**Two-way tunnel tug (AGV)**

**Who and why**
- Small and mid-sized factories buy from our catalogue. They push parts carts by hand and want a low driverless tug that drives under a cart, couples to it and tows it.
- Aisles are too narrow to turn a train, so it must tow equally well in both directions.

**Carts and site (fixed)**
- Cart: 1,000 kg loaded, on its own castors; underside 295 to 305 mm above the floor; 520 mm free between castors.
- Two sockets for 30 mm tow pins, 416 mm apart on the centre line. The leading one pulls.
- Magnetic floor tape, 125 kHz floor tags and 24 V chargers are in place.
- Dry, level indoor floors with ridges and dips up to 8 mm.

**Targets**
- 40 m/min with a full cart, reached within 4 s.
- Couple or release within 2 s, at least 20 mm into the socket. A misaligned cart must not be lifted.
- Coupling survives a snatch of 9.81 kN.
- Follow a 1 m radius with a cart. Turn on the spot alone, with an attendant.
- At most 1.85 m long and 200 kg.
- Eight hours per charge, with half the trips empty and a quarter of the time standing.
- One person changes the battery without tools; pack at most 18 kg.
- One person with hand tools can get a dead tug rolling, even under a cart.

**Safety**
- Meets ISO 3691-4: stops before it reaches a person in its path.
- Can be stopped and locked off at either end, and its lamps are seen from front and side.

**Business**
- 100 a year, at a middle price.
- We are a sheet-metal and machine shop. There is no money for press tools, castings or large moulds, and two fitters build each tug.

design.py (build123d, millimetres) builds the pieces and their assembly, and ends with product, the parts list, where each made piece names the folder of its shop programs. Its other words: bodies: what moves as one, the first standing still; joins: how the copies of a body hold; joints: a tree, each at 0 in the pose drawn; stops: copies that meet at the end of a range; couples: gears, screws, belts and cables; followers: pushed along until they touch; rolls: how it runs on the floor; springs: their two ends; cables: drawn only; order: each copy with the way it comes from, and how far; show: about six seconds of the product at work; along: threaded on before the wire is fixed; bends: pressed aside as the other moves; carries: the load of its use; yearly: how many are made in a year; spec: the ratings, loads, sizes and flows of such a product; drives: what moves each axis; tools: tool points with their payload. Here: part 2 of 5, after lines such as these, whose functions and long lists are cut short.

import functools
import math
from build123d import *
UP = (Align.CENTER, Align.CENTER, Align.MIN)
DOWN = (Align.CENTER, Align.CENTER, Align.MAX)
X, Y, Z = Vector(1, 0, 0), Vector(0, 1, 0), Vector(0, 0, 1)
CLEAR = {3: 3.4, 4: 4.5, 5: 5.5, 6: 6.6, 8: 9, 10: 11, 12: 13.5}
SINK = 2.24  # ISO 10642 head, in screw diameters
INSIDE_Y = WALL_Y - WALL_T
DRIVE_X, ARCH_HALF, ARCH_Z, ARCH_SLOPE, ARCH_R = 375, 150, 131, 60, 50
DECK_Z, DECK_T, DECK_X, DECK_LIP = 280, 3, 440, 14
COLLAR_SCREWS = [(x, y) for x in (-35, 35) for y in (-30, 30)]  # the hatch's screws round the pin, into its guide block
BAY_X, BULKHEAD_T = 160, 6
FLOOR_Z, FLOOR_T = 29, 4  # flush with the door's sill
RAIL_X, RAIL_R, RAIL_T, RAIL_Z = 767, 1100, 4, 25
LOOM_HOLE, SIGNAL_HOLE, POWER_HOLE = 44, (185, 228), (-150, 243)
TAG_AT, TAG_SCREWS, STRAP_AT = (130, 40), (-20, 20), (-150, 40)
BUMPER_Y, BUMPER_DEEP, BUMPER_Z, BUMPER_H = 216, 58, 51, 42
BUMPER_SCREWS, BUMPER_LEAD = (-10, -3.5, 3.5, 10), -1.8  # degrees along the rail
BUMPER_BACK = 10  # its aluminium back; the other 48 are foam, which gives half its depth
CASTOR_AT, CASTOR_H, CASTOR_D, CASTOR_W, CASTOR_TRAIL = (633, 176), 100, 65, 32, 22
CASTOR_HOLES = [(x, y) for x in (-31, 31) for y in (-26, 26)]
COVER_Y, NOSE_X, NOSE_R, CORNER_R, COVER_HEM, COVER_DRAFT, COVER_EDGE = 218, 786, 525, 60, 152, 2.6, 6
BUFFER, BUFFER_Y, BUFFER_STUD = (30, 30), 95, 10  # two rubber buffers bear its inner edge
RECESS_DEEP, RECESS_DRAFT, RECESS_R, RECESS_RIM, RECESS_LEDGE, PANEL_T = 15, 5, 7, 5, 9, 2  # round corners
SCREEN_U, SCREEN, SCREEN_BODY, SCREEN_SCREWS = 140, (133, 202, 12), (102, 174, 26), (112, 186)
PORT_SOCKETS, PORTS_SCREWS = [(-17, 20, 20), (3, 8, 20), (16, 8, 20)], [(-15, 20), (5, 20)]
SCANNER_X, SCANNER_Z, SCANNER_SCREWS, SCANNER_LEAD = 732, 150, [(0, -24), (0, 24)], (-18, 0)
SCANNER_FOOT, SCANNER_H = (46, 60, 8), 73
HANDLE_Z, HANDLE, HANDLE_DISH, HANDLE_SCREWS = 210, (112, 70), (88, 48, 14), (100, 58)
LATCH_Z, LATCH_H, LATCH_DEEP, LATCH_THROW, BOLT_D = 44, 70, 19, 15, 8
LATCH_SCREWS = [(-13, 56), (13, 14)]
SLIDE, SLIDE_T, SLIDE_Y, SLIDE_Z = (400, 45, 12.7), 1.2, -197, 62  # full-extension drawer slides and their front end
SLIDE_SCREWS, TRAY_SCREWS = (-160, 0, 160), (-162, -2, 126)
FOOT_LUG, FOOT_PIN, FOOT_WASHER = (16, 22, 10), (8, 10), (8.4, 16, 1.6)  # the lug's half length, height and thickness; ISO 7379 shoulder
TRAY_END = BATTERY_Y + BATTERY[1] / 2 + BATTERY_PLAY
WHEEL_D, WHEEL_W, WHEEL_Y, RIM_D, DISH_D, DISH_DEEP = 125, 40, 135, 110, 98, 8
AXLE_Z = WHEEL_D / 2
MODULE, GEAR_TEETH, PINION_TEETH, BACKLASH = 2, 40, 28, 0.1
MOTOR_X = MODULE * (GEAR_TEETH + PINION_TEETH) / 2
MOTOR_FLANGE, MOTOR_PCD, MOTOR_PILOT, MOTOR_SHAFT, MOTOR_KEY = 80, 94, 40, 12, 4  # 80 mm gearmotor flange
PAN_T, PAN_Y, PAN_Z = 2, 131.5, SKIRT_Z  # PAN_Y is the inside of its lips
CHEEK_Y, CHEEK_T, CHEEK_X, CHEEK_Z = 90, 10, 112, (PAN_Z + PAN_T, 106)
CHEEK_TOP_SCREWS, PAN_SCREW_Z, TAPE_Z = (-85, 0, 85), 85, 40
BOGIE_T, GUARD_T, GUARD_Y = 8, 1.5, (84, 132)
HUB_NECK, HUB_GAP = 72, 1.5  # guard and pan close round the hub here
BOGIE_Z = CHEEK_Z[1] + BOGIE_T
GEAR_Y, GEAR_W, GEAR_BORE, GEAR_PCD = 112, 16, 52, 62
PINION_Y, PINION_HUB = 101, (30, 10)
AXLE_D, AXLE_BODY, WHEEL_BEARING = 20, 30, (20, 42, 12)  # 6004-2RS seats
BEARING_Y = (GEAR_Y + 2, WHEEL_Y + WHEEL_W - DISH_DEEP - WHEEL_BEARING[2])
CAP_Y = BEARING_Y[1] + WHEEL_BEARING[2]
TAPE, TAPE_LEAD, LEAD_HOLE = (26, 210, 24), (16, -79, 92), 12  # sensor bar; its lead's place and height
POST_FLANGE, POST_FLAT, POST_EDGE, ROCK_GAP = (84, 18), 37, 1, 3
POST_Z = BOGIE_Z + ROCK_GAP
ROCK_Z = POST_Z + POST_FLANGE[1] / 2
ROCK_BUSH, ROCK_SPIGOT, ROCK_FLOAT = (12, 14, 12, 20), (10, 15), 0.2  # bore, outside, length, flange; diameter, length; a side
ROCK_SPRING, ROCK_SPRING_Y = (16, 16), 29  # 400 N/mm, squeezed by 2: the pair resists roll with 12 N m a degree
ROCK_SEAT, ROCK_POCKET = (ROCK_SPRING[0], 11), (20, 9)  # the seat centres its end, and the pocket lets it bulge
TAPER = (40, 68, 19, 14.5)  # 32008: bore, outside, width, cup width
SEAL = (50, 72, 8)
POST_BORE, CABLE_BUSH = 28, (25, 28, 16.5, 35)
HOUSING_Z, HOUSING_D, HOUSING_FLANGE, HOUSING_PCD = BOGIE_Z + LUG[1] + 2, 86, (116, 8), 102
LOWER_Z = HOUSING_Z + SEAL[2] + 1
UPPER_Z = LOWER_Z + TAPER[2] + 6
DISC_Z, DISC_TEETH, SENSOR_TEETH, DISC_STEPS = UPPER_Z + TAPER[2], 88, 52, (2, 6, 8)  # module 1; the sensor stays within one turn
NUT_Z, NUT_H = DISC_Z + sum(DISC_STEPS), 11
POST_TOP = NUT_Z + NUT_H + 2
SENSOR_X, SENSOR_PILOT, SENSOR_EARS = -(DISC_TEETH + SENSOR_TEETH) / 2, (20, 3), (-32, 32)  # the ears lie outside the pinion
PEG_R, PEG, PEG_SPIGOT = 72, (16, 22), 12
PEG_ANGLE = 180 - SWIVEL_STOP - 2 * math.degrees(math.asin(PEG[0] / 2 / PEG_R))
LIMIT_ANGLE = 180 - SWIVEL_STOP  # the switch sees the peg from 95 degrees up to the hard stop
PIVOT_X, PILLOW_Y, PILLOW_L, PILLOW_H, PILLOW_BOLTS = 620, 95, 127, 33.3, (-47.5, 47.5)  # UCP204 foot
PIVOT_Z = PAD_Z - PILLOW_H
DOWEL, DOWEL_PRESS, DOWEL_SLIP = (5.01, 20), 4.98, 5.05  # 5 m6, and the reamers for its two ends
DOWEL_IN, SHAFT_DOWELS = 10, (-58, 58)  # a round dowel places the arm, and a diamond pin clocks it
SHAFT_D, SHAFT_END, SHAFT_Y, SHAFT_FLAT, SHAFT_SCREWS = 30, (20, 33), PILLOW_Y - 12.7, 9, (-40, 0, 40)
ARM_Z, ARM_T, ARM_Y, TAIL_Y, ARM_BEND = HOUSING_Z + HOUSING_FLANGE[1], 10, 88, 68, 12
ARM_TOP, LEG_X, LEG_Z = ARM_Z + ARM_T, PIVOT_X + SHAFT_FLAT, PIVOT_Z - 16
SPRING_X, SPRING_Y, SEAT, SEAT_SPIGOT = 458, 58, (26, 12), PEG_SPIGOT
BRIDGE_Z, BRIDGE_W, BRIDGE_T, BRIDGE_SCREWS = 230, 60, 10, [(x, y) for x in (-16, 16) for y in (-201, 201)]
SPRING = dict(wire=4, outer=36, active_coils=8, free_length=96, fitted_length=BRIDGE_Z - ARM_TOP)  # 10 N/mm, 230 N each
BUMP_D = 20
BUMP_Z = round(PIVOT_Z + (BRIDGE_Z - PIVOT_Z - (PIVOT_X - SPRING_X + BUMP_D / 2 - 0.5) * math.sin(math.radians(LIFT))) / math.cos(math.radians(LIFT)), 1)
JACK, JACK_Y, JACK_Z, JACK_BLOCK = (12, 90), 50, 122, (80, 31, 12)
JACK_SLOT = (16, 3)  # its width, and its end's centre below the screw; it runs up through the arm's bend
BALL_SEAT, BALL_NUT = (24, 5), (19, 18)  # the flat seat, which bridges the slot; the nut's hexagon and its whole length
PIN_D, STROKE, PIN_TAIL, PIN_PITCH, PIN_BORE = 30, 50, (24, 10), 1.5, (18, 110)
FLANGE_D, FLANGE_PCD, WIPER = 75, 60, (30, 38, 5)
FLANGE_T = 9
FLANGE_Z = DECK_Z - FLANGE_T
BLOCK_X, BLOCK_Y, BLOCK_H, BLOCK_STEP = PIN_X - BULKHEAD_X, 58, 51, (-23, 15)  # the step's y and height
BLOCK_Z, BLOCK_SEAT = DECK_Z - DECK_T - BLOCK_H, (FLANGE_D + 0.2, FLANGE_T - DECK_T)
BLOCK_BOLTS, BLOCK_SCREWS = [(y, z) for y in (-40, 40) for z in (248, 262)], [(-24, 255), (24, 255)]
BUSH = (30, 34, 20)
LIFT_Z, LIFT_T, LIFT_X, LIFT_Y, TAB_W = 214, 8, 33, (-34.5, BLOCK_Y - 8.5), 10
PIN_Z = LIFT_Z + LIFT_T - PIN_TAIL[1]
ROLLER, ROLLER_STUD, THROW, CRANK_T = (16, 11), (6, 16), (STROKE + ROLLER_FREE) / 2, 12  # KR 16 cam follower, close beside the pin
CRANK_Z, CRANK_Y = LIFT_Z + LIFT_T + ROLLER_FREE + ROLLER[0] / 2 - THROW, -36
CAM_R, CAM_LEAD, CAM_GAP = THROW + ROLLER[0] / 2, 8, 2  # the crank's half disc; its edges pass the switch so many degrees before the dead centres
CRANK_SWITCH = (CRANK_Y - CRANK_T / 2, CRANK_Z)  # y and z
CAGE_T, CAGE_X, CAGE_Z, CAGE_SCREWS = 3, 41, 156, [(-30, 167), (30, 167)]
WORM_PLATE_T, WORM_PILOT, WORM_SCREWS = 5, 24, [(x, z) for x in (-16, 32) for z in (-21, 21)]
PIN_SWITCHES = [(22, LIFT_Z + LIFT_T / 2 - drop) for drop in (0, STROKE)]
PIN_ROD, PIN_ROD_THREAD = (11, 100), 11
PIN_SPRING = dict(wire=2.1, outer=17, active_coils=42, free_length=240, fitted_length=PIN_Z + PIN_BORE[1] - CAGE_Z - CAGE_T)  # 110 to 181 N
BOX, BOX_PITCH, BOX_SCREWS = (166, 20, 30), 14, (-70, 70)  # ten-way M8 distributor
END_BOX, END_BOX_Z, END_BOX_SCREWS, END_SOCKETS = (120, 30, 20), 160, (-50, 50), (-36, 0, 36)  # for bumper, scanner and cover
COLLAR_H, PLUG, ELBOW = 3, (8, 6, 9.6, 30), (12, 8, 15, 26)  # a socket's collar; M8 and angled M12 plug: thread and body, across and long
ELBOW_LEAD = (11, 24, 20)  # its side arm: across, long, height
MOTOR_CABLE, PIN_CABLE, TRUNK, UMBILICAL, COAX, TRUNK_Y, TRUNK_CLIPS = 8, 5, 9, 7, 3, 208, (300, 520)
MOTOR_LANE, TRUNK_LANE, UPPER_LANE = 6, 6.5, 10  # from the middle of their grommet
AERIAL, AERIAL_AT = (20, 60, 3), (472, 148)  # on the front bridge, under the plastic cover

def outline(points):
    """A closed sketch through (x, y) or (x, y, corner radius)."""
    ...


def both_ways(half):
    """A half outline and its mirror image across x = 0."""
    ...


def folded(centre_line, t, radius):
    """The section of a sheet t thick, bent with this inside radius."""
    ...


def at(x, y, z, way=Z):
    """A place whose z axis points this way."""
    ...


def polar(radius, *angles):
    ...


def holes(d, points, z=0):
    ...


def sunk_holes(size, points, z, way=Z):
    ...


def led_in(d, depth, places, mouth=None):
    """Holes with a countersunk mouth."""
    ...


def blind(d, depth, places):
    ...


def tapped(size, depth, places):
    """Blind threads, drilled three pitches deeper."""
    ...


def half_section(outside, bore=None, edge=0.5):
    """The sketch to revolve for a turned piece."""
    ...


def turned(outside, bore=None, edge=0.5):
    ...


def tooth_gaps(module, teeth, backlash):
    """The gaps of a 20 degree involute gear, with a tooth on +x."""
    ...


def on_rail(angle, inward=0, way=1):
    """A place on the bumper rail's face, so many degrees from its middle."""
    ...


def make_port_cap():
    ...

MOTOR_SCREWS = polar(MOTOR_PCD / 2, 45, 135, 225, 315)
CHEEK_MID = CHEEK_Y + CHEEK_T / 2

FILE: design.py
ROCKER_PIN = [(ROCK_SPIGOT[0] + 0.04, ROCK_SPIGOT[1]), (ROCK_BUSH[0] - 0.04, ROCK_BUSH[2] + 1)]


def make_rocker_pin():
    return turned(ROCKER_PIN)


def hub_notch():
    with Locations(at(0, 0, AXLE_Z, Y)):
        Cylinder(HUB_NECK / 2 + HUB_GAP, 2 * WHEEL_Y, mode=Mode.SUBTRACT)


def make_pan():
    """Stainless, so that it leaves the tape's field alone. The cheeks back it, and its lips and the guards close the gears in."""
    low, relief = PAN_Z + PAN_T / 2, PAN_T + 0.5
    channel = lambda half, top: folded([(-half, top), (-half, low), (half, low), (half, top)], PAN_T, PAN_T)
    with BuildPart() as pan:
        extrude(Plane.XZ * channel(CHEEK_X + PAN_T / 2, BOGIE_Z - 1), PAN_Y - relief, both=True)
        extrude(Plane.YZ * channel(PAN_Y + PAN_T / 2, AXLE_Z - 0.5), CHEEK_X - relief, both=True)
        hub_notch()
        for s in (-1, 1):
            blind(CLEAR[5], PAN_T, [at(s * (CHEEK_X + PAN_T), y, z, s * X) for y in (-CHEEK_MID, CHEEK_MID) for z in (TAPE_Z, PAN_SCREW_Z)])
            blind(LEAD_HOLE, PAN_T, [at(s * (CHEEK_X + PAN_T), s * TAPE_LEAD[1], TAPE_LEAD[2], s * X)])
    return pan.part


def make_gear_guard():
    side, top = GUARD_Y[1] + GUARD_T / 2, BOGIE_Z + GUARD_T / 2
    with BuildPart() as guard:
        extrude(Plane.YZ * folded([(GUARD_Y[0], top), (side, top), (side, AXLE_Z + 0.5)], GUARD_T, GUARD_T), CHEEK_X, both=True)
        hub_notch()
        holes(CLEAR[5], [(x, CHEEK_MID) for x in CHEEK_TOP_SCREWS])
    return guard.part


AXLE_END = (AXLE_D - 0.02, CAP_Y - 0.5 - CHEEK_Y)
AXLE_STEPS, AXLE_THREAD = [AXLE_END, (AXLE_BODY, 2 * CHEEK_Y), AXLE_END], 18


def make_axle():
    with BuildPart() as axle:
        revolve(half_section(AXLE_STEPS), Axis.Z)
        tapped(8, AXLE_THREAD, [at(0, 0, 0, -Z), Pos(0, 0, 2 * (CAP_Y - 0.5))])
    return axle.part


def spacer_steps(length):
    return [(26, length)], [(AXLE_D + 0.5, length)]


INNER_SPACER, BEARING_SPACER = BEARING_Y[0] - CHEEK_Y - CHEEK_T, BEARING_Y[1] - BEARING_Y[0] - WHEEL_BEARING[2]


def make_axle_spacer():
    return turned(*spacer_steps(INNER_SPACER))


def make_bearing_spacer():
    return turned(*spacer_steps(BEARING_SPACER))


CAP_STEPS = [(26, 1.5), (44, 6.5)], [(CLEAR[8], 8)]


def make_axle_cap():
    with BuildPart() as cap:
        revolve(half_section(*CAP_STEPS), Axis.Z)
        sunk_holes(8, [(0, 0)], CAP_STEPS[1][0][1])
    return cap.part


HUB_STEPS = [(GEAR_BORE - 0.03, GEAR_W), (HUB_NECK, WHEEL_Y - GEAR_Y - GEAR_W), (RIM_D, WHEEL_W)]
HUB_SEAT = WHEEL_BEARING[1] - 0.02  # N7: the outer rings turn
HUB_BORE = [(HUB_SEAT, BEARING_Y[0] - GEAR_Y + WHEEL_BEARING[2]), (37, BEARING_SPACER), (HUB_SEAT, WHEEL_BEARING[2]), (DISH_D, DISH_DEEP)]
GEAR_SCREWS = polar(GEAR_PCD / 2, 45, 135, 225, 315)


RIM_GROOVE, RIM_GROOVES = (RIM_D - 4, 5), (9, 26)  # the tyre is keyed into these, and into a knurl between them


def ring_groove(d, start, width):
    return Plane.XZ * outline([(d / 2, start), (d, start), (d, start + width), (d / 2, start + width)])


def make_wheel_hub():
    with BuildPart() as hub:
        revolve(half_section(HUB_STEPS, HUB_BORE), Axis.Z)
        for start in RIM_GROOVES:
            revolve(ring_groove(RIM_GROOVE[0], WHEEL_Y - GEAR_Y + start, RIM_GROOVE[1]), Axis.Z, mode=Mode.SUBTRACT)
        tapped(5, 16, [at(x, y, GEAR_W, -Z) for x, y in GEAR_SCREWS])
    return hub.part


def make_tyre():
    rim, (floor, width) = RIM_D / 2, RIM_GROOVE
    shoulder = WHEEL_D / 2 - 0.35  # the crown is the mould's draft
    tread = [(rim, 0.5), (shoulder, 1.2, 3), (WHEEL_D / 2, WHEEL_W / 2), (shoulder, WHEEL_W - 1.2, 3), (rim, WHEEL_W - 0.5)]
    ribs = [p for z in reversed(RIM_GROOVES) for p in ((rim, z + width), (floor / 2, z + width), (floor / 2, z), (rim, z))]
    with BuildPart() as tyre:
        revolve(Plane.XZ * outline(tread + ribs), Axis.Z)
    return tyre.part


GEAR_STEPS = [(MODULE * (GEAR_TEETH + 2), GEAR_W)], [(GEAR_BORE, GEAR_W)]


def make_wheel_gear():
    with BuildPart() as gear:
        revolve(half_section(*GEAR_STEPS), Axis.Z)
        extrude(Sketch(tooth_gaps(MODULE, GEAR_TEETH, BACKLASH)), GEAR_W, dir=Z, mode=Mode.SUBTRACT)
        holes(CLEAR[5], GEAR_SCREWS)
    return gear.part


PINION_W = GEAR_W + 2
PINION_STEPS = [PINION_HUB, (MODULE * (PINION_TEETH + 2), PINION_W)], [(MOTOR_SHAFT, PINION_HUB[1] + PINION_W)]
KEYWAY_TO = 7.8  # DIN 6885, for a 4 x 4 key on a 12 mm shaft


def make_pinion():
    with BuildPart() as pinion:
        revolve(half_section(*PINION_STEPS), Axis.Z)
        extrude(Pos(0, 0, PINION_HUB[1]) * Sketch(tooth_gaps(MODULE, PINION_TEETH, BACKLASH)), PINION_W, dir=Z, mode=Mode.SUBTRACT)
        Box(KEYWAY_TO, MOTOR_KEY, PINION_HUB[1] + PINION_W, align=(Align.MIN, Align.CENTER, Align.MIN), mode=Mode.SUBTRACT)
        blind(5, PINION_HUB[0] / 2, [at(0, -PINION_HUB[0] / 2, PINION_HUB[1] / 2, -Y)])
    return pinion.part


# ======== Swivel and suspension

POST_THREAD = (40, 1.5)  # for a KMK 8 lock nut
POST_STEPS = [POST_FLANGE, (SEAL[0], LOWER_Z - POST_Z - POST_FLANGE[1]), (TAPER[0], POST_TOP - LOWER_Z)]
POST_HOLE = [(POST_BORE, POST_TOP - POST_Z)]
POST_RELIEF = (37.6, NUT_Z - 2 - POST_Z, 3)  # diameter, start, width


def make_swivel_post():
    with BuildPart() as post:
        revolve(half_section(POST_STEPS, POST_HOLE, POST_EDGE), Axis.Z)
        revolve(ring_groove(*POST_RELIEF), Axis.Z, mode=Mode.SUBTRACT)
        Box(2 * POST_FLAT, 2 * POST_FLANGE[0], POST_TOP, align=UP, mode=Mode.INTERSECT)
        led_in(ROCK_SPIGOT[0], ROCK_SPIGOT[1] + 4, [at(s * POST_FLAT, 0, ROCK_Z - POST_Z, s * X) for s in (-1, 1)], ROCK_SPIGOT[0] + 0.6)
        for step in (ROCK_POCKET, ROCK_SEAT):
            blind(*step, [at(0, s * ROCK_SPRING_Y, 0, -Z) for s in (-1, 1)])
    return post.part


HOUSING_H = DISC_Z - 2 - HOUSING_Z
HOUSING_STEPS = [HOUSING_FLANGE, (HOUSING_D, HOUSING_H - HOUSING_FLANGE[1])]
CUP_SEAT = TAPER[1] - 0.05  # P7
HOUSING_BORE = [(SEAL[1], SEAL[2] + 0.5), (CUP_SEAT, TAPER[2] + 0.5), (62, UPPER_Z - LOWER_Z - TAPER[2]), (CUP_SEAT, TAPER[2] - 2)]
HOUSING_SCREWS = polar(HOUSING_PCD / 2, *range(30, 360, 60))


def make_swivel_housing():
    with BuildPart() as housing:
        revolve(half_section(HOUSING_STEPS, HOUSING_BORE), Axis.Z)
        holes(6, HOUSING_SCREWS)
    return housing.part


DISC_HUB = 56
DISC_BLANK = [(50, DISC_STEPS[0]), (DISC_TEETH + 2, DISC_STEPS[1]), (DISC_HUB, DISC_STEPS[2])], [(TAPER[0] + 0.06, sum(DISC_STEPS))]
DISC_SCREW_Z = sum(DISC_STEPS) - 4.5


def make_gear_disc():
    with BuildPart() as disc:
        revolve(half_section(*DISC_BLANK), Axis.Z)
        extrude(Pos(0, 0, DISC_STEPS[0]) * Sketch(tooth_gaps(1, DISC_TEETH, BACKLASH)), DISC_STEPS[1], dir=Z, mode=Mode.SUBTRACT)
        blind(4, DISC_HUB / 2, [at(DISC_HUB / 2, 0, DISC_SCREW_Z, X)])
    return disc.part


SENSOR_HUB, SENSOR_SHAFT = (18, 9), 6
SENSOR_BLANK = [SENSOR_HUB, (SENSOR_TEETH + 2, DISC_STEPS[1])], [(SENSOR_SHAFT, SENSOR_HUB[1] + DISC_STEPS[1])]


def make_sensor_pinion():
    with BuildPart() as pinion:
        revolve(half_section(*SENSOR_BLANK), Axis.Z)
        extrude(Pos(0, 0, SENSOR_HUB[1]) * Sketch(tooth_gaps(1, SENSOR_TEETH, BACKLASH)), DISC_STEPS[1], dir=Z, mode=Mode.SUBTRACT)
        blind(4, SENSOR_HUB[0] / 2, [at(-SENSOR_HUB[0] / 2, 0, SENSOR_HUB[1] / 2, -X)])
    return pinion.part


PEG_STEPS = [(PEG_SPIGOT + 0.04, BOGIE_T - 0.5), PEG]
SEAT_STEPS = [(SEAT_SPIGOT + 0.04, ARM_T - 0.5), SEAT]


def make_stop_peg():
    return turned(PEG_STEPS)


def make_spring_seat():
    return turned(SEAT_STEPS)


ARM_PEGS, ARM_LIMITS = polar(PEG_R, -PEG_ANGLE, PEG_ANGLE), polar(PEG_R, -LIMIT_ANGLE, LIMIT_ANGLE)


def make_swing_arm():
    """About the swivel axis; its tail is bent down into a leg that reaches the cross shaft."""
    leg, spring, mid = LEG_X - DRIVE_X, SPRING_X - DRIVE_X, ARM_T / 2
    half = [(SENSOR_X - 22, 34, 14), (-36, ARM_Y, 30), (spring + 26, ARM_Y, 30), (leg - 90, TAIL_Y, 30), (leg + 2 * ARM_T, TAIL_Y)]
    on_leg = lambda y, z: at(leg, y, z - ARM_Z, -X)
    with BuildPart() as arm:
        extrude(Plane.XZ * folded([(SENSOR_X - 30, mid), (leg + mid, mid), (leg + mid, LEG_Z - ARM_Z)], ARM_T, ARM_BEND), ARM_Y + 1, both=True)
        extrude(outline(half + [(p[0], -p[1], *p[2:]) for p in reversed(half)]), ARM_Z, both=True, mode=Mode.INTERSECT)
        holes(HOUSING_D + 0.3, [(0, 0)])
        holes(60, [((leg + spring) / 2 - 10, 0)])
        holes(CLEAR[6], HOUSING_SCREWS)
        holes(SEAT_SPIGOT, [(spring, y) for y in (-SPRING_Y, 0, SPRING_Y)])
        holes(PEG_SPIGOT, ARM_PEGS)
        holes(8, ARM_LIMITS)  # M8 x 1
        led_in(SENSOR_PILOT[0], ARM_T, [Pos(SENSOR_X, 0, ARM_T)])  # H7; it sets the sensor's mesh
        holes(4, [(SENSOR_X, y) for y in SENSOR_EARS])
        blind(CLEAR[8], ARM_T, [on_leg(y, PIVOT_Z) for y in SHAFT_SCREWS])
        led_in(DOWEL_SLIP, ARM_T, [on_leg(y, PIVOT_Z) for y in SHAFT_DOWELS])
        width, low, ahead = JACK_SLOT[0], JACK_Z - JACK_SLOT[1], leg - ARM_BEND - 4
        blind(width, ARM_T, [on_leg(JACK_Y, low)])
        holes(width, [(ahead, JACK_Y)])
        with Locations((ahead, JACK_Y, low - ARM_Z)):
            Box(4 * ARM_T, width, ARM_TOP - low, align=(Align.MIN, Align.CENTER, Align.MIN), mode=Mode.SUBTRACT)
    return arm.part


SHAFT_STEPS = [(SHAFT_END[0] - 0.02, SHAFT_END[1]), (SHAFT_D, 2 * SHAFT_Y), (SHAFT_END[0] - 0.02, SHAFT_END[1])]
SHAFT_MID, SHAFT_FLAT_L = SHAFT_END[1] + SHAFT_Y, 2 * TAIL_Y + 2


def make_cross_shaft():
    """The flat that takes the swing arm faces +y."""
    with BuildPart() as shaft:
        revolve(half_section(SHAFT_STEPS), Axis.Z)
        with Locations((0, SHAFT_FLAT, SHAFT_MID)):
            Box(SHAFT_D, SHAFT_D, SHAFT_FLAT_L, align=(Align.CENTER, Align.MIN, Align.CENTER), mode=Mode.SUBTRACT)
        tapped(8, 17, [at(0, SHAFT_FLAT, SHAFT_MID + y, Y) for y in SHAFT_SCREWS])
        led_in(DOWEL_PRESS, DOWEL_IN + 2, [at(0, SHAFT_FLAT, SHAFT_MID + y, Y) for y in SHAFT_DOWELS])
    return shaft.part


def make_spring_bridge():
    with BuildPart() as bridge:
        with BuildSketch():
            RectangleRounded(BRIDGE_W, 2 * INSIDE_Y - 4, 5)
        extrude(amount=BRIDGE_T)
        holes(CLEAR[8], BRIDGE_SCREWS)
        holes(SEAT_SPIGOT, [(0, -SPRING_Y), (0, SPRING_Y)])
        holes(8, [(0, -BUFFER_Y), (0, BUFFER_Y)])
    return bridge.part


def coil(spring):
    """Drawn as a tube of the fitted length."""
    with BuildPart() as tube:
        Cylinder(spring["outer"] / 2, spring["fitted_length"], align=UP)
        Hole(spring["outer"] / 2 - spring["wire"])
    return tube.part


def make_suspension_spring():
    return coil(SPRING)


BUMP_STEPS = [SEAT_STEPS[0], (BUMP_D, BUMP_Z - ARM_TOP)]


def make_bump_stop():
    return turned(BUMP_STEPS)


# ======== Tow pin module

FLANGE_SCREWS = polar(FLANGE_PCD / 2, 0, 90, 180, 270)


def make_guide_block():
    """z = 0 is its underside."""
    with BuildPart() as block:
        Box(2 * BLOCK_X, 2 * BLOCK_Y, BLOCK_H, align=UP)
        with Locations((0, BLOCK_STEP[0])):
            Box(2 * BLOCK_X, BLOCK_X, BLOCK_STEP[1], align=(Align.CENTER, Align.MAX, Align.MIN), mode=Mode.SUBTRACT)  # room for the crank
        holes(BUSH[1], [(0, 0)])  # H7
        blind(*BLOCK_SEAT, [Pos(0, 0, BLOCK_H)])  # it centres the flange
        chamfer(block.edges().filter_by(GeomType.CIRCLE).filter_by(lambda e: e.radius < BUSH[1] or e.arc_center.Z > BLOCK_H - 1), 0.5)
        tapped(5, 14, [Pos(x, y, FLANGE_Z - BLOCK_Z) for x, y in FLANGE_SCREWS])
        tapped(4, 10, [Pos(x, y, BLOCK_H) for x, y in COLLAR_SCREWS])
        blind(CLEAR[8], 2 * BLOCK_X, [at(BLOCK_X, y, z - BLOCK_Z, X) for y, z in BLOCK_BOLTS])
        tapped(5, 10.5, [at(x, s * BLOCK_Y, z - BLOCK_Z, s * Y) for x, z in BLOCK_SCREWS for s in (-1, 1)])
    return block.part


FLANGE_SINK = (9.5, 5.5)
FLANGE_STEPS = [(FLANGE_D, FLANGE_T)], [(WIPER[1], WIPER[2]), (PIN_D + 0.6, FLANGE_T - WIPER[2])]


def make_pin_flange():
    with BuildPart() as flange:
        revolve(half_section(*FLANGE_STEPS), Axis.Z)
        with Locations(*[(x, y, FLANGE_T) for x, y in FLANGE_SCREWS]):
            CounterBoreHole(CLEAR[5] / 2, FLANGE_SINK[0] / 2, FLANGE_SINK[1])
    return flange.part


PIN_L = DECK_Z + STROKE - PIN_Z
PIN_STEPS = [PIN_TAIL, (PIN_D - 0.04, PIN_L - PIN_TAIL[1])]
PIN_RELIEF = (21.6, PIN_TAIL[1] - 2.5, 2.5)  # the lift plate is screwed up against the shoulder, M24 x 1.5
PIN_CENTRE = (5, 5)


def make_tow_pin():
    with BuildPart() as pin:
        revolve(half_section(PIN_STEPS, edge=1), Axis.Z)
        revolve(ring_groove(*PIN_RELIEF), Axis.Z, mode=Mode.SUBTRACT)
        blind(*PIN_BORE, [at(0, 0, 0, -Z)])  # for the spring
        blind(*PIN_CENTRE, [Pos(0, 0, PIN_L)])
    return pin.part


def make_lift_plate():
    tab = BLOCK_Y + CAGE_T + 3
    with BuildPart() as plate:
        extrude(outline(both_ways([(LIFT_X, LIFT_Y[0], 3), (LIFT_X, LIFT_Y[1], 3), (TAB_W / 2, LIFT_Y[1], 3), (TAB_W / 2, tab, 3)])), LIFT_T)
        holes(PIN_TAIL[0], [(0, 0)])
    return plate.part


CAGE_TOP, CAGE_END = BLOCK_SCREWS[0][1] + 10, BLOCK_X + 1 + CAGE_T


def make_pin_housing():
    """z = 0 is its underside. The bulkhead closes one end of it, and a flange guards the crank at the other."""
    mid, tall, short, guard = CAGE_T / 2, BLOCK_Y + CAGE_T / 2, CAGE_T / 2 - BLOCK_Y, CAGE_END - CAGE_T / 2
    with BuildPart() as housing:
        extrude(Plane.YZ * folded([(short, 18), (short, mid), (tall, mid), (tall, CAGE_TOP - CAGE_Z)], CAGE_T, CAGE_T), CAGE_X - 3, both=True)
        flange = folded([(0, mid), (guard, mid), (guard, BLOCK_Z + BLOCK_STEP[1] - 2 - CAGE_Z)], CAGE_T, CAGE_T)
        extrude(Plane.XZ * flange, BLOCK_Y - 2 * CAGE_T - 1, both=True)
        with BuildSketch(Plane.XZ.offset(-BLOCK_Y)):
            with Locations((0, 6.5)):
                RectangleRounded(TAB_W + 0.6, DECK_Z, 1.5, align=(Align.CENTER, Align.MIN))
        extrude(amount=-CAGE_T, mode=Mode.SUBTRACT)
        blind(CLEAR[5], CAGE_T, [at(x, tall + mid, z - CAGE_Z, Y) for x, z in BLOCK_SCREWS])
        blind(8, CAGE_T, [at(x, tall + mid, z - CAGE_Z, Y) for x, z in PIN_SWITCHES] + [at(CAGE_END, CRANK_SWITCH[0], CRANK_Z - CAGE_Z, X)])  # M8 x 1
        blind(4, CAGE_T, [at(x, short - mid, z - CAGE_Z, -Y) for x, z in CAGE_SCREWS])
        with Locations(at(0, 0, 0, -Z)):
            CounterSinkHole(CLEAR[4] / 2, SINK * 2, depth=CAGE_T, counter_sink_angle=90)
    return housing.part


def make_motor_plate():
    """y is the height above the floor; the motor lies on its upper face."""
    with BuildPart() as plate:
        extrude(outline(both_ways([(CAGE_X, CAGE_Z + 3, 3), (CAGE_X, CAGE_TOP, 3)])), WORM_PLATE_T)
        holes(WORM_PILOT + 0.3, [(0, CRANK_Z)])
        sunk_holes(5, [(x, CRANK_Z + z) for x, z in WORM_SCREWS], 0, -Z)
        holes(CLEAR[4], CAGE_SCREWS)
        holes(CLEAR[5], BLOCK_SCREWS)
    return plate.part


CRANK_R = 14


def make_crank():
    """The half disc covers the switch from the pin's lowest point round to its highest."""
    with BuildPart() as crank:
        with BuildSketch() as plan:
            Circle(CAM_R)
            Rectangle(3 * CAM_R, 2 * CAM_R, rotation=CAM_LEAD, align=(Align.CENTER, Align.MIN), mode=Mode.INTERSECT)
            add(outline(both_ways([(CRANK_R, -CRANK_R, 6), (CRANK_R, CRANK_R)])))
            fillet([plan.vertices().sort_by_distance((x, y, 0))[0] for x, y in polar(CAM_R, CAM_LEAD, CAM_LEAD + 180)], 1)
        extrude(amount=CRANK_T)
        led_in(MOTOR_SHAFT, CRANK_T, [Pos(0, 0, CRANK_T)])
        Box(KEYWAY_TO, MOTOR_KEY, CRANK_T, align=(Align.MIN, Align.CENTER, Align.MIN), mode=Mode.SUBTRACT)
        led_in(ROLLER_STUD[0], CRANK_T, [at(0, THROW, 0, -Z)], ROLLER_STUD[0] + 0.6)
        blind(4, CRANK_R, [at(0, -CRANK_R, CRANK_T / 2, -Y)])
    return crank.part


def make_spring_rod():
    with BuildPart() as rod:
        revolve(half_section([PIN_ROD]), Axis.Z)
        tapped(4, PIN_ROD_THREAD, [at(0, 0, 0, -Z)])
    return rod.part


def make_pin_spring():
    return coil(PIN_SPRING)


# ======== Bought parts, to their catalogue sizes

CAP_HEAD = {4: 7, 5: 8.5, 6: 10, 8: 13, 10: 16}
KEY_SIZE = {"ISO4762": {4: 3, 5: 4, 6: 5, 8: 6, 10: 8}, "ISO7380": {3: 2, 4: 2.5, 5: 3, 6: 4}, "ISO10642": {4: 2.5, 5: 3, 6: 4, 8: 5}, "ISO4026": {4: 2, 5: 2.5, 6: 3}}


@functools.cache
def make_screw(standard, d, length):
    tip = [(0.4 * d, -length), (d / 2, 0.1 * d - length)]
    head = {"ISO4762": lambda: [(d / 2, 0), (CAP_HEAD[d] / 2, 0), (CAP_HEAD[d] / 2, 0.9 * d), (0.45 * CAP_HEAD[d], d)],
            "ISO7380": lambda: [(d / 2, 0), ((0.95 if d < 6 else 0.875) * d, 0), ((0.95 if d < 6 else 0.875) * d, 0.1 * d), (0.72 * d, 0.38 * d), (0.42 * d, 0.55 * d)],
            "ISO10642": lambda: [(d / 2, (1 - SINK) * d / 2), (SINK * d / 2, 0)],
            "ISO4026": lambda: [(d / 2, 0)]}[standard]()
    with BuildPart() as screw:
        revolve(Plane.XZ * outline([(0, -length), *tip, *head, (0, head[-1][1])]), Axis.Z)
        with BuildSketch(Plane.XY.offset(head[-1][1])):
            RegularPolygon(KEY_SIZE[standard][d] / 2, 6, major_radius=False)
        extrude(amount=-0.45 * d, mode=Mode.SUBTRACT)
    return screw.part


def make_nut(d, across, height):
    with BuildPart() as nut:
        with BuildSketch():
            RegularPolygon(across / 2, 6, major_radius=False)
            Circle(d / 2, mode=Mode.SUBTRACT)
        extrude(amount=height)
    return nut.part


def make_hex_screw(name):
    """ISO 4017, threaded up to its head."""
    _, d, length, _ = SCREWS[name]
    across, height = {8: (13, 5.3), 12: (18, 7.5)}[d]
    with BuildPart() as screw:
        with BuildSketch():
            RegularPolygon(across / 2, 6, major_radius=False)
        extrude(amount=height)
        Cylinder(d / 2, length, align=DOWN)
        chamfer(screw.edges().group_by(Axis.Z)[0], 0.6)
    return screw.part


def make_foot_screw():
    """ISO 7379; its shoulder stands on z = 0."""
    d, length = FOOT_PIN
    with BuildPart() as screw:
        add(Pos(0, 0, -11) * turned([(6, 8.4), (4.6, 2.6), (d, length - 2), (d - 0.5, 2), (13, 5.5)], edge=0.3))
        with BuildSketch(Plane.XY.offset(length + 5.5)):
            RegularPolygon(2, 6, major_radius=False)
        extrude(amount=-3.3, mode=Mode.SUBTRACT)
    return screw.part


def make_diamond_pin():
    """The free end is relieved toward x, and bears on two lands."""
    with BuildPart() as pin:
        add(turned([DOWEL]))
        with BuildSketch(Plane.XY.offset(DOWEL_IN)):
            Circle(DOWEL[0])
            add(outline([(2, 0), (0, 3.8), (-2, 0), (0, -3.8)]), mode=Mode.SUBTRACT)
        extrude(amount=DOWEL[1], mode=Mode.SUBTRACT)
    return pin.part

def make_ball_nut():
    """Its seat's face lies on z = 0. The seat is captive and tilts on the nut's ball; it is drawn square."""
    (across, length), ball = BALL_NUT, 2
    with BuildPart() as nut:
        add(Pos(0, 0, -length) * make_nut(JACK[0], across, length - BALL_SEAT[1] - ball))
        with Locations((0, 0, -BALL_SEAT[1])):
            Cone(across / 2, across / 2 - 1, ball, align=DOWN)
            add(make_ring(JACK[0] + 2, *BALL_SEAT))
        Hole(JACK[0] / 2)
    return nut.part


def make_locking_nut(d):
    """ISO 10511."""
    across, hexagon, height = {3: (5.5, 2.4, 4), 8: (13, 6.8, 9.2)}[d]
    with BuildPart() as nut:
        add(make_nut(d, across, hexagon))
        Cylinder(0.47 * across, height, align=UP)
        Hole(d / 2)
    return nut.part


def make_ring(bore, outside, height, edge=0.0):
    with BuildPart() as ring:
        Cylinder(outside / 2, height, align=UP)
        Hole(bore / 2)
        if edge:
            chamfer(ring.edges().filter_by(GeomType.CIRCLE), edge)
    return ring.part


def make_ball_race(bearing, inner):
    bore, outside, width = bearing
    parting = bore + 0.32 * (outside - bore)
    return make_ring(bore, parting, width, 0.3) if inner else make_ring(parting + 0.1, outside, width, 0.3)


def make_flanged_bush(bore, outside, length, flange):
    """Its flange lies on z = 0."""
    wall = (outside - bore) / 2
    with BuildPart() as bush:
        Cylinder(outside / 2, length - wall, align=DOWN)
        chamfer(bush.edges().group_by(Axis.Z)[0], 0.4)
        Cylinder(flange / 2, wall, align=UP)
        Hole(bore / 2)
    return bush.part


def make_roller_stud():
    """Its collar lies on z = 0, its thread at -z."""
    with BuildPart() as stud:
        Cylinder(ROLLER_STUD[0] / 2, ROLLER_STUD[1], align=DOWN)
        Cylinder(6, 0.95, align=UP)
        Cylinder(5, ROLLER[1] + 1, align=UP)
        with BuildSketch(Plane.XY.offset(ROLLER[1] + 1)):
            RegularPolygon(2, 6, major_radius=False)
        extrude(amount=-3, mode=Mode.SUBTRACT)
    return stud.part


def make_cover_buffer():
    with BuildPart() as buffer:
        Cylinder(BUFFER[0] / 2, BUFFER[1], align=UP)
        fillet(buffer.edges().group_by(Axis.Z)[-1], 6)
        Cylinder(4, BUFFER_STUD, align=DOWN)
    return buffer.part


def make_taper_cup():
    bore, outside, width, cup = TAPER
    with BuildPart() as ring:
        revolve(Plane.XZ * outline([(28.25, 0), (outside / 2, 0, 1), (outside / 2, cup), (31.85, cup)]), Axis.Z)
    return ring.part


def make_taper_cone():
    """The inner ring with its rollers, drawn as one band."""
    bore, outside, width, cup = TAPER
    section = [(bore / 2, 0), (23.5, 0), (23.5, 2), (28.7, 2), (31.8, cup), (26, cup + 1.5), (27, width), (bore / 2, width, 1)]
    with BuildPart() as ring:
        revolve(Plane.XZ * outline(section), Axis.Z)
    return ring.part


def make_lip_seal(bore, outside, width):
    r, big = bore / 2, outside / 2
    section = [(r + 1, 0), (big, 0), (big, width), (big - 1.2, width), (big - 1.2, 0.3 * width), (r + 1.8, 0.3 * width), (r + 1.8, 0.9 * width), (r + 1, 0.9 * width), (r, 0.7 * width)]
    with BuildPart() as seal:
        revolve(Plane.XZ * outline(section), Axis.Z)
    return seal.part


def make_lock_nut():
    with BuildPart() as nut:
        add(make_ring(POST_THREAD[0], 58, NUT_H, 0.6))
        with PolarLocations(29, 4):
            Box(5, 6, NUT_H, align=UP, mode=Mode.SUBTRACT)
    return nut.part


def make_grommet(hole, t, lip):
    bore, rim = hole / 2 - 1.3 * lip, hole / 2 + 0.6 * lip
    section = [(bore, -lip), (rim, -lip), (rim, 0), (hole / 2, 0), (hole / 2, t), (rim, t), (rim, t + lip), (bore, t + lip)]
    with BuildPart() as grommet:
        revolve(Plane.XZ * outline(section), Axis.Z)
    return grommet.part


def loom_grommet(*bores):
    """Slit to each bore, where it grips one cable: diameter, x, y."""
    with BuildPart() as grommet:
        add(make_grommet(LOOM_HOLE, BULKHEAD_T, 3))
        with Locations((0, 0, -3)):
            Cylinder(LOOM_HOLE / 2 - 1, BULKHEAD_T + 6, align=UP)
        for d, x, y in bores:
            holes(d, [(x, y)])
    return grommet.part


def make_power_grommet():
    return loom_grommet((MOTOR_CABLE, -MOTOR_LANE, 0), (MOTOR_CABLE, MOTOR_LANE, 0), (PIN_CABLE, 0, UPPER_LANE))


def make_signal_grommet():
    return loom_grommet((TRUNK, -TRUNK_LANE, 0), (TRUNK, TRUNK_LANE, 0), (COAX, 0, UPPER_LANE))


def make_cable_clip():
    """Its back lies on z = 0; the cable runs along x."""
    out = INSIDE_Y - TRUNK_Y
    with BuildPart() as clip:
        Box(25, 25, 2, align=UP)
        Box(8, 6, out, align=UP)
        with Locations(at(0, 0, out, X)):
            Cylinder(TRUNK / 2 + 1.5, 8)
            Cylinder(TRUNK / 2, 8, mode=Mode.SUBTRACT)
    return clip.part


def make_aerial():
    with BuildPart() as aerial:
        with BuildSketch():
            RectangleRounded(*AERIAL[:2], 3)
        extrude(amount=AERIAL[2])
    return aerial.part


PILLOW_FOOT, PILLOW_RING = 14, 28.2


def make_pillow_block():
    hub = 31.7
    with BuildPart() as block:
        with BuildSketch():
            RectangleRounded(PILLOW_L, 38, 11)
            with Locations(*[(x, 0) for x in PILLOW_BOLTS]):
                SlotOverall(18, 13, mode=Mode.SUBTRACT)
        extrude(amount=PILLOW_FOOT)
        with BuildSketch(Plane.XZ):
            with Locations((0, PILLOW_H)):
                Circle(hub)
            add(outline(both_ways([(35.5, 7), (hub, PILLOW_H)])))
        extrude(amount=13, both=True)
        with Locations(Pos(0, 0, PILLOW_H) * Rot(0, 40, 0)):
            Cylinder(3, hub + 6, align=UP)  # grease nipple
        blind(PILLOW_RING + 0.1, 40, [at(0, 20, PILLOW_H, Y)])
        blind(47, 4.5, [at(0, s * 13, PILLOW_H, s * Y) for s in (-1, 1)])
    return block.part


GRUBS = [Rot(0, 0, angle) * at(SHAFT_END[0] / 2 + 4.99, 0, 26.2, X) for angle in (120, 240)]


def make_pillow_ring():
    with BuildPart() as ring:
        add(make_ring(SHAFT_END[0], PILLOW_RING, 31, 0.6))
        blind(6, 8, GRUBS)
    return ring.part


MOTOR_LEAD = (12, -42, 86)  # where the cable leaves, about the swivel axis


def make_gearmotor():
    """The flange lies on z = 0; y points to the floor."""
    gearhead, motor, brake = 55, 62, 40
    with BuildPart() as case:
        with BuildSketch():
            RectangleRounded(MOTOR_FLANGE, MOTOR_FLANGE, 6)
        extrude(amount=-gearhead)
        with BuildSketch(Plane.XY.offset(-gearhead)) as body:
            Rectangle(MOTOR_FLANGE - 2, MOTOR_FLANGE - 2)
            chamfer(body.vertices(), 11)
        extrude(amount=-motor)
        with Locations((0, 0, -gearhead - motor)):
            Cylinder(35, brake, align=DOWN)
        with Locations((MOTOR_LEAD[0] - MOTOR_X - 7, AXLE_Z - MOTOR_LEAD[2] - 1.5, MOTOR_LEAD[1] - CHEEK_Y)):
            Box(42, 18, 20, align=(Align.MIN, Align.CENTER, Align.MAX))  # plug
        Cylinder(MOTOR_PILOT / 2 - 0.015, 3, align=UP)
        blind(MOTOR_SHAFT + 0.1, 23.5, [Pos(0, 0, 3)])
        blind(6, 14, [Pos(x, y, 0) for x, y in MOTOR_SCREWS])
    return case.part


def make_gearmotor_shaft():
    with BuildPart() as shaft:
        with Locations((0, 0, -20)):
            Cylinder(MOTOR_SHAFT / 2 - 0.01, 60, align=UP)
        with Locations((0, 0, 16)):
            Box(7.5, MOTOR_KEY - 0.02, 20, align=(Align.MIN, Align.CENTER, Align.MIN))
    return shaft.part


WORM_BOX, WORM_AHEAD, WORM_CAN = (82, 58, 50), 15, (50, 85)  # the gearbox, its middle ahead of the shaft, the motor
WORM_L = WORM_AHEAD + WORM_BOX[0] / 2 + WORM_CAN[1]
WORM_OUT = BLOCK_Y + WORM_PLATE_T + CRANK_Y - 0.5
WORM_LEAD = (WORM_L - 12, WORM_CAN[0] / 2 + 8, WORM_BOX[2] / 2)


def make_worm_motor():
    """The mounting face lies on z = 0, the body at +z and the motor at +x."""
    with BuildPart() as case:
        with BuildSketch():
            with Locations((WORM_AHEAD, 0)):
                RectangleRounded(*WORM_BOX[:2], 4)
        extrude(amount=WORM_BOX[2])
        with Locations(at(WORM_L, 0, WORM_BOX[2] / 2, X)):
            Cylinder(WORM_CAN[0] / 2 - 0.5, WORM_CAN[1], align=DOWN)
        with Locations(WORM_LEAD):
            Box(16, 12, 12, align=(Align.CENTER, Align.MAX, Align.CENTER))  # plug
        Cylinder(WORM_PILOT / 2, 4, align=DOWN)
        blind(MOTOR_SHAFT + 0.1, 44, [at(0, 0, -4, -Z)])
        blind(5, 10, [at(x, y, 0, -Z) for x, y in WORM_SCREWS])
    return case.part


def make_worm_shaft():
    with BuildPart() as shaft:
        with Locations((0, 0, -WORM_OUT)):
            Cylinder(MOTOR_SHAFT / 2 - 0.01, WORM_OUT + 39.9, align=UP)
            Box(7.5, MOTOR_KEY - 0.02, 16, align=(Align.MIN, Align.CENTER, Align.MIN))
    return shaft.part


CASTOR_PLATE_T = 3


def make_castor_plate():
    with BuildPart() as plate:
        with BuildSketch():
            RectangleRounded(80, 70, 7)
        extrude(amount=-CASTOR_PLATE_T)
        holes(CLEAR[8], CASTOR_HOLES)
        Cylinder(24, 7, align=DOWN)  # upper race
        Cylinder(6, 15.1, align=DOWN)  # king pin
        with Locations((0, 0, -15.1)):
            Cylinder(10, 2.5, align=DOWN)
    return plate.part


def make_castor_fork():
    axle, half = CASTOR_D / 2 - CASTOR_H, CASTOR_W / 2 + 2.5
    with BuildPart() as fork:
        extrude(Plane.YZ * folded([(-half, -CASTOR_H), (-half, -13.5), (half, -13.5), (half, -CASTOR_H)], 3, 3), CASTOR_D, both=True)
        leg = [(-22, -10), (-22, -20), (CASTOR_TRAIL - 7, axle - 9, 8), (CASTOR_TRAIL + 10, axle - 9, 8), (22, -20), (22, -10)]
        extrude(Plane.XZ * outline(leg), CASTOR_D, both=True, mode=Mode.INTERSECT)
        with Locations((0, 0, -7.05)):
            Cylinder(25, 5, align=DOWN)  # lower race
        blind(12.2, 9, [Pos(0, 0, -7)])
        with Locations(at(CASTOR_TRAIL, 0, axle, Y)):
            Cylinder(4, 2 * half)
        with Locations(*[at(CASTOR_TRAIL, s * (half + 1), axle, s * Y) for s in (-1, 1)]):
            Cylinder(6.5, 4.5, align=UP)
    return fork.part


def make_castor_wheel():
    r, half = CASTOR_D / 2, CASTOR_W / 2
    side = [(4.05, half + 0.8), (10, half + 0.8), (10, half - 3), (r - 10, half - 3), (r - 9, half), (r, half, 3)]
    with BuildPart() as wheel:
        revolve(Plane.XZ * outline(side + [(p[0], -p[1], *p[2:]) for p in reversed(side)]), Axis.Z)
    return wheel.part


def make_bumper():
    """Skinned foam round a contact strip, on its own curved aluminium rail."""
    half, centre = BUMPER_H / 2, (RAIL_X - RAIL_R, 0, 0)
    section = outline([(RAIL_R, -half), (RAIL_R + BUMPER_DEEP, 5 - half, 14), (RAIL_R + BUMPER_DEEP, half - 1, 14), (RAIL_R, half)])
    with BuildPart() as bumper:
        revolve(Pos(RAIL_X - RAIL_R, 0, BUMPER_Z) * Rot(0, 0, -15) * (Plane.XZ * section), Axis(centre, Z), 30)
        Box(4 * NOSE_X, 2 * BUMPER_Y, DECK_Z, mode=Mode.INTERSECT)
        blind(6, BUMPER_BACK + 1, [on_rail(a, 1, -1) for a in BUMPER_SCREWS])
    return bumper.part


def make_scanner():
    with BuildPart() as scanner:
        with BuildSketch():
            RectangleRounded(66, 70, 8)
        extrude(amount=-34)
        Cylinder(22, SCANNER_H, align=DOWN)  # its window
        with BuildSketch(Plane.XY.offset(-SCANNER_H)):
            RectangleRounded(*SCANNER_FOOT[:2], 6)
        extrude(amount=SCANNER_FOOT[2])
        blind(4, 8, [Pos(x, y, 0) for x, y in SCANNER_SCREWS])
    return scanner.part


def make_tape_sensor():
    """Its back lies on x = 0."""
    with BuildPart() as bar:
        Box(*TAPE, align=(Align.MIN, Align.CENTER, Align.CENTER))
        fillet(bar.edges().filter_by(Axis.Y).group_by(Axis.X)[-1], 3)
        blind(CLEAR[5], TAPE[0], [at(TAPE[0], y, 0, X) for y in (-CHEEK_MID, CHEEK_MID)])
    return bar.part


SENSOR_D, SENSOR_H = 30, 26


def make_angle_sensor():
    with BuildPart() as case:
        with BuildSketch():
            SlotCenterToCenter(2 * SENSOR_EARS[1], 11, rotation=90)
        extrude(amount=3)
        Cylinder(SENSOR_D / 2, SENSOR_H, align=UP)
        Cylinder(SENSOR_PILOT[0] / 2 - 0.015, SENSOR_PILOT[1], align=DOWN)
        holes(CLEAR[4], [(0, y) for y in SENSOR_EARS])
        blind(SENSOR_SHAFT + 0.1, 10, [Pos(0, 0, SENSOR_H)])
    return case.part


def make_angle_sensor_shaft():
    with BuildPart() as shaft:
        with Locations((0, 0, SENSOR_H - 9.9)):
            Cylinder(SENSOR_SHAFT / 2 - 0.01, 27, align=UP)
    return shaft.part


SWITCH_IN, SWITCH_H = 10, 24  # either side of its origin; screwed in to set the gap
LIMIT_Z = BOGIE_Z + PEG[1] + 2 + SWITCH_IN


def make_limit_switch():
    with BuildPart() as switch:
        with Locations((0, 0, SWITCH_H)):
            Cylinder(4, SWITCH_IN + SWITCH_H, align=DOWN)
    return switch.part


SCREEN_GLASS = (98, 160, 1)


def make_screen_frame():
    with BuildPart() as frame:
        with BuildSketch():
            RectangleRounded(*SCREEN[:2], 7)
        extrude(amount=SCREEN[2])
        fillet(frame.edges().group_by(Axis.Z)[-1], 3)
        Box(*SCREEN_BODY, align=DOWN)
        with BuildSketch(Plane.XY.offset(SCREEN[2])):
            Rectangle(SCREEN_GLASS[0] + 8, SCREEN_GLASS[1] + 8)
        extrude(amount=-2, taper=60, mode=Mode.SUBTRACT)
        with Locations((0, 0, SCREEN[2] - 2)):
            Box(*SCREEN_GLASS, align=DOWN, mode=Mode.SUBTRACT)
        with Locations((0, 0, SCREEN[2])), GridLocations(*SCREEN_SCREWS, 2, 2):
            CounterBoreHole(CLEAR[3] / 2, 3.1, 3)
    return frame.part


def make_screen_glass():
    with BuildPart() as glass:
        with Locations((0, 0, SCREEN[2] - 2)):
            Box(*SCREEN_GLASS, align=DOWN)
    return glass.part


BARREL = 30  # how far the panel fittings reach below their panel


def make_stop_body():
    with BuildPart() as body:
        Cylinder(19, 9, align=UP)
        Cylinder(11, BARREL, align=DOWN)
    return body.part


def make_stop_head():
    with BuildPart() as head:
        with Locations((0, 0, 9)):
            Cylinder(20, 7, align=UP)
        fillet(head.edges().group_by(Axis.Z)[-1], 2.5)
    return head.part


def panel_fitting(d, height, edge):
    with BuildPart() as fitting:
        Cylinder(d / 2, height, align=UP)
        fillet(fitting.edges().group_by(Axis.Z)[-1], edge)
        Cylinder(9.5, BARREL, align=DOWN)
    return fitting.part


def make_push_button():
    return panel_fitting(24, 4, 3)


def make_key_switch():
    with BuildPart() as switch:
        add(panel_fitting(26, 3.5, 2.5))
        blind(15, 1, [Pos(0, 0, 3.5)])
        Box(2, 9, 7, mode=Mode.SUBTRACT)
    return switch.part


def make_panel_socket():
    with BuildPart() as socket:
        add(panel_fitting(23, 2, 1))
        blind(15, 9, [Pos(0, 0, 2)])
    return socket.part


PORTS_DEEP = 22


def make_service_ports():
    """z = 0 lies against the panel's underside."""
    with BuildPart() as ports:
        with Locations((-3, 7, 0)):
            Box(54, 38, PORTS_DEEP, align=DOWN)
        for u, length, width in PORT_SOCKETS:
            with Locations((u, 0, 0)):
                Box(length, width, PANEL_T + 3, align=UP)
        blind(3, 8, [Pos(u, v, 0) for u, v in PORTS_SCREWS])
    return ports.part


SOUNDER_H = 22


def make_sounder():
    with BuildPart() as sounder:
        add(make_port_cap())
        Cylinder(20, SOUNDER_H, align=UP)
    return sounder.part


BOX_SOCKETS = [at((k - 4.5) * BOX_PITCH, -BOX[1] - COLLAR_H, 0, -Y) for k in range(10)]
END_BOX_SOCKETS = [Pos(-y, -END_BOX[1] / 2, END_BOX[2] / 2 + COLLAR_H) for y in END_SOCKETS]


def socket_box(size, sockets, plug, screws):
    """Its back lies on y = 0."""
    with BuildPart() as box:
        Box(*size, align=(Align.CENTER, Align.MAX, Align.CENTER))
        with Locations(*sockets):
            Cylinder(plug[0] / 2 + 1.5, COLLAR_H, align=DOWN)
        blind(plug[0], plug[1] + 2, sockets)
        blind(4, 8, [at(x, 0, 0, Y) for x in screws])
    return box.part


def make_distributor():
    return socket_box(BOX, BOX_SOCKETS, PLUG, BOX_SCREWS)


def make_end_box():
    return socket_box(END_BOX, END_BOX_SOCKETS, ELBOW, END_BOX_SCREWS)


def make_plug(thread_d, thread_l, d, length):
    with BuildPart() as plug:
        Cylinder(d / 2, length, align=UP)
        Cylinder(thread_d / 2, thread_l, align=DOWN)
    return plug.part


def make_angled_plug():
    """Its lead leaves toward +x."""
    with BuildPart() as plug:
        add(make_plug(*ELBOW))
        with Locations(at(0, 0, ELBOW_LEAD[2], X)):
            Cylinder(ELBOW_LEAD[0] / 2, ELBOW_LEAD[1], align=UP)
    return plug.part


TAG = (40, 60, 20)


def make_tag_reader():
    with BuildPart() as reader:
        with BuildSketch():
            RectangleRounded(TAG[1], TAG[0], 5)
        extrude(amount=TAG[2])
        holes(CLEAR[4], [(y, 0) for y in TAG_SCREWS])
    return reader.part


def make_earth_strap():
    with BuildPart() as strap:
        extrude(outline(both_ways([(10, -STRAP_AT[1], 4), (10, 10, 6)])), 3)
        holes(CLEAR[4], [(0, 0)])
    return strap.part


def make_handle():
    length, width, deep = HANDLE_DISH
    with BuildPart() as handle:
        with BuildSketch():
            RectangleRounded(*HANDLE, 3)
        extrude(amount=2)
        with BuildSketch():
            RectangleRounded(length, width, 3)
        extrude(amount=-deep)
        with BuildSketch(Plane.XY.offset(2)):
            RectangleRounded(length - 3, width - 3, 2)
        extrude(amount=-deep - 0.5, mode=Mode.SUBTRACT)
        bail = folded([(7 - length / 2, width / 2 - 1), (7 - length / 2, 7 - width / 2), (length / 2 - 7, 7 - width / 2), (length / 2 - 7, width / 2 - 1)], 5, 3)
        extrude(Pos(0, 0, -4) * bail, 5, dir=Z)
        with GridLocations(*HANDLE_SCREWS, 2, 2):
            Hole(CLEAR[3] / 2)
    return handle.part


BOLT_OUT, LEVER_Z = LATCH_DEEP - 8, 30


def make_latch():
    """Its back lies on z = 0 and y is up."""
    with BuildPart() as latch:
        Box(36, LATCH_H, 2, align=(Align.CENTER, Align.MIN, Align.MIN))
        with BuildSketch(Plane.XZ):
            add(outline(both_ways([(8.5, 0), (8.5, LATCH_DEEP, 6)])))
        extrude(amount=-LATCH_H)
        blind(BOLT_D + 0.2, LATCH_H - 6, [at(0, 0, BOLT_OUT, -Y)])
        with Locations((0, LEVER_Z - 2, BOLT_OUT)):
            Box(10, LATCH_THROW + 4, 4.2, align=(Align.MIN, Align.MIN, Align.CENTER), mode=Mode.SUBTRACT)
        holes(CLEAR[4], LATCH_SCREWS)
    return latch.part


def make_latch_bolt():
    with BuildPart() as bolt:
        with Locations(at(0, FLOOR_Z - FLOOR_T - 1 - LATCH_Z, BOLT_OUT, Y)):
            Cylinder(BOLT_D / 2, 62, align=UP)
        with Locations(at(0, LEVER_Z, BOLT_OUT, X)):
            Cylinder(2, 21, align=UP)
    return bolt.part


SLIDE_MIDDLE, SLIDE_INNER, SLIDE_BALL = 37.4, 29.8, 3.5  # the heights of the two moving rails
HALF_OUT, SLIDE_STOP, SLIDE_ROW = SLIDE[0] / 2, -8, 176  # each stage's travel; where its stop stands; a row of balls


def slide_rail(height, web, lip, turned_in, back, front):
    """A channel along x, between these depths; its edges turn in over the balls."""
    low, deep = min(web, lip), abs(lip - web)
    with BuildPart() as rail:
        with BuildSketch(Plane.YZ.offset(back)):
            with Locations((0, low)):
                Rectangle(height, deep, align=(Align.CENTER, Align.MIN))
            with Locations((0, low + math.copysign(SLIDE_T, lip - web))):
                Rectangle(height - 2 * SLIDE_T - 2 * turned_in, deep, align=(Align.CENTER, Align.MIN), mode=Mode.SUBTRACT)
            with Locations((0, (web + lip) / 2)):
                Rectangle(height - 2 * SLIDE_T, deep - 2 * SLIDE_T, mode=Mode.SUBTRACT)
        extrude(amount=front - back)
        fillet(rail.edges().filter_by(Axis.X).group_by(Axis.Z)[0 if web < lip else -1], SLIDE_T)
    return rail.part


def ball_rows(x, outer, inner):
    """The two rows between rails of these heights."""
    return [at(x, s * (outer + inner - 2 * SLIDE_T) / 4, 7.6, X) for s in (-1, 1)]


def make_slide_fixed_rail():
    """Its back lies on z = 0, its front end at x = 0; the slide opens toward +x."""
    with BuildPart() as rail:
        add(slide_rail(SLIDE[1], 0, SLIDE[2] - 1.8, 1.5, -SLIDE[0], 0))
        with Locations(*ball_rows(-SLIDE[0], SLIDE[1], SLIDE_MIDDLE)):
            Cylinder(SLIDE_BALL / 2 + 0.05, SLIDE[0] + SLIDE_STOP, align=UP, mode=Mode.SUBTRACT)
        with Locations((SLIDE_STOP + SLIDE_T / 2, 0, 7.6)), GridLocations(0, SLIDE[1] - 3.5, 1, 2):
            Box(SLIDE_T, 3.5, SLIDE_BALL)  # the balls run up against these tabs
        with Locations((SLIDE_T / 2 - SLIDE[0], 0, 0)):
            Box(SLIDE_T, SLIDE[1] / 3, SLIDE[2] - 3, align=UP)  # the stop at the back
        holes(CLEAR[4], [(SLIDE_Y - y, 0) for y in SLIDE_SCREWS])
    return rail.part


def make_slide_middle_rail():
    """Its rows of balls are drawn as bars."""
    with BuildPart() as rail:
        add(slide_rail(SLIDE_MIDDLE, 3.7, SLIDE[2] - 1.4, 1.5, SLIDE_T - SLIDE[0], -SLIDE_T))
        holes(10, [(SLIDE_Y - y, 0) for y in SLIDE_SCREWS])  # the fixed rail's screws go in here
        with Locations(*ball_rows(SLIDE_STOP - HALF_OUT, SLIDE[1], SLIDE_MIDDLE), *ball_rows(2 * SLIDE_STOP, SLIDE_MIDDLE, SLIDE_INNER)):
            Cylinder(SLIDE_BALL / 2, SLIDE_ROW, align=DOWN)
        with Locations((SLIDE_STOP + SLIDE_T / 2, 0, 3.7)):
            Box(SLIDE_T, 10, 3, align=UP)  # the catch meets this tab
    return rail.part


def make_slide_drawer_rail():
    with BuildPart() as rail:
        add(slide_rail(SLIDE_INNER, SLIDE[2], 5.2, 0, SLIDE_T - SLIDE[0], 0))
        with Locations(*ball_rows(-HALF_OUT, SLIDE_MIDDLE, SLIDE_INNER)):
            Cylinder(SLIDE_BALL / 2 + 0.05, SLIDE[0] + 1, mode=Mode.SUBTRACT)
        holes(CLEAR[4], [(SLIDE_Y - y, 0) for y in TRAY_SCREWS])
        with Locations((-SLIDE_T / 2, 0, SLIDE[2])):
            Box(SLIDE_T, 10, SLIDE[2] - 3.7, align=DOWN)  # it pushes the middle rail home
    return rail.part


def make_slide_catch():
    """A leaf in the drawer rail. It springs over the middle rail's tab going in, and stops the drawer until a finger presses it back."""
    tip, back = SLIDE_STOP - HALF_OUT, SLIDE[2] - 1.5 * SLIDE_T
    with BuildPart() as catch:
        extrude(Plane.XZ * folded([(tip - 60, back), (tip - 40, back), (tip - 5, 5.8), (tip, 5.8)], SLIDE_T, 5), 4, both=True)
    return catch.part


POLE_BLOCK, POLE_PIN = (28, INSIDE_Y - TRAY_END - 1, 40), (10, 26)
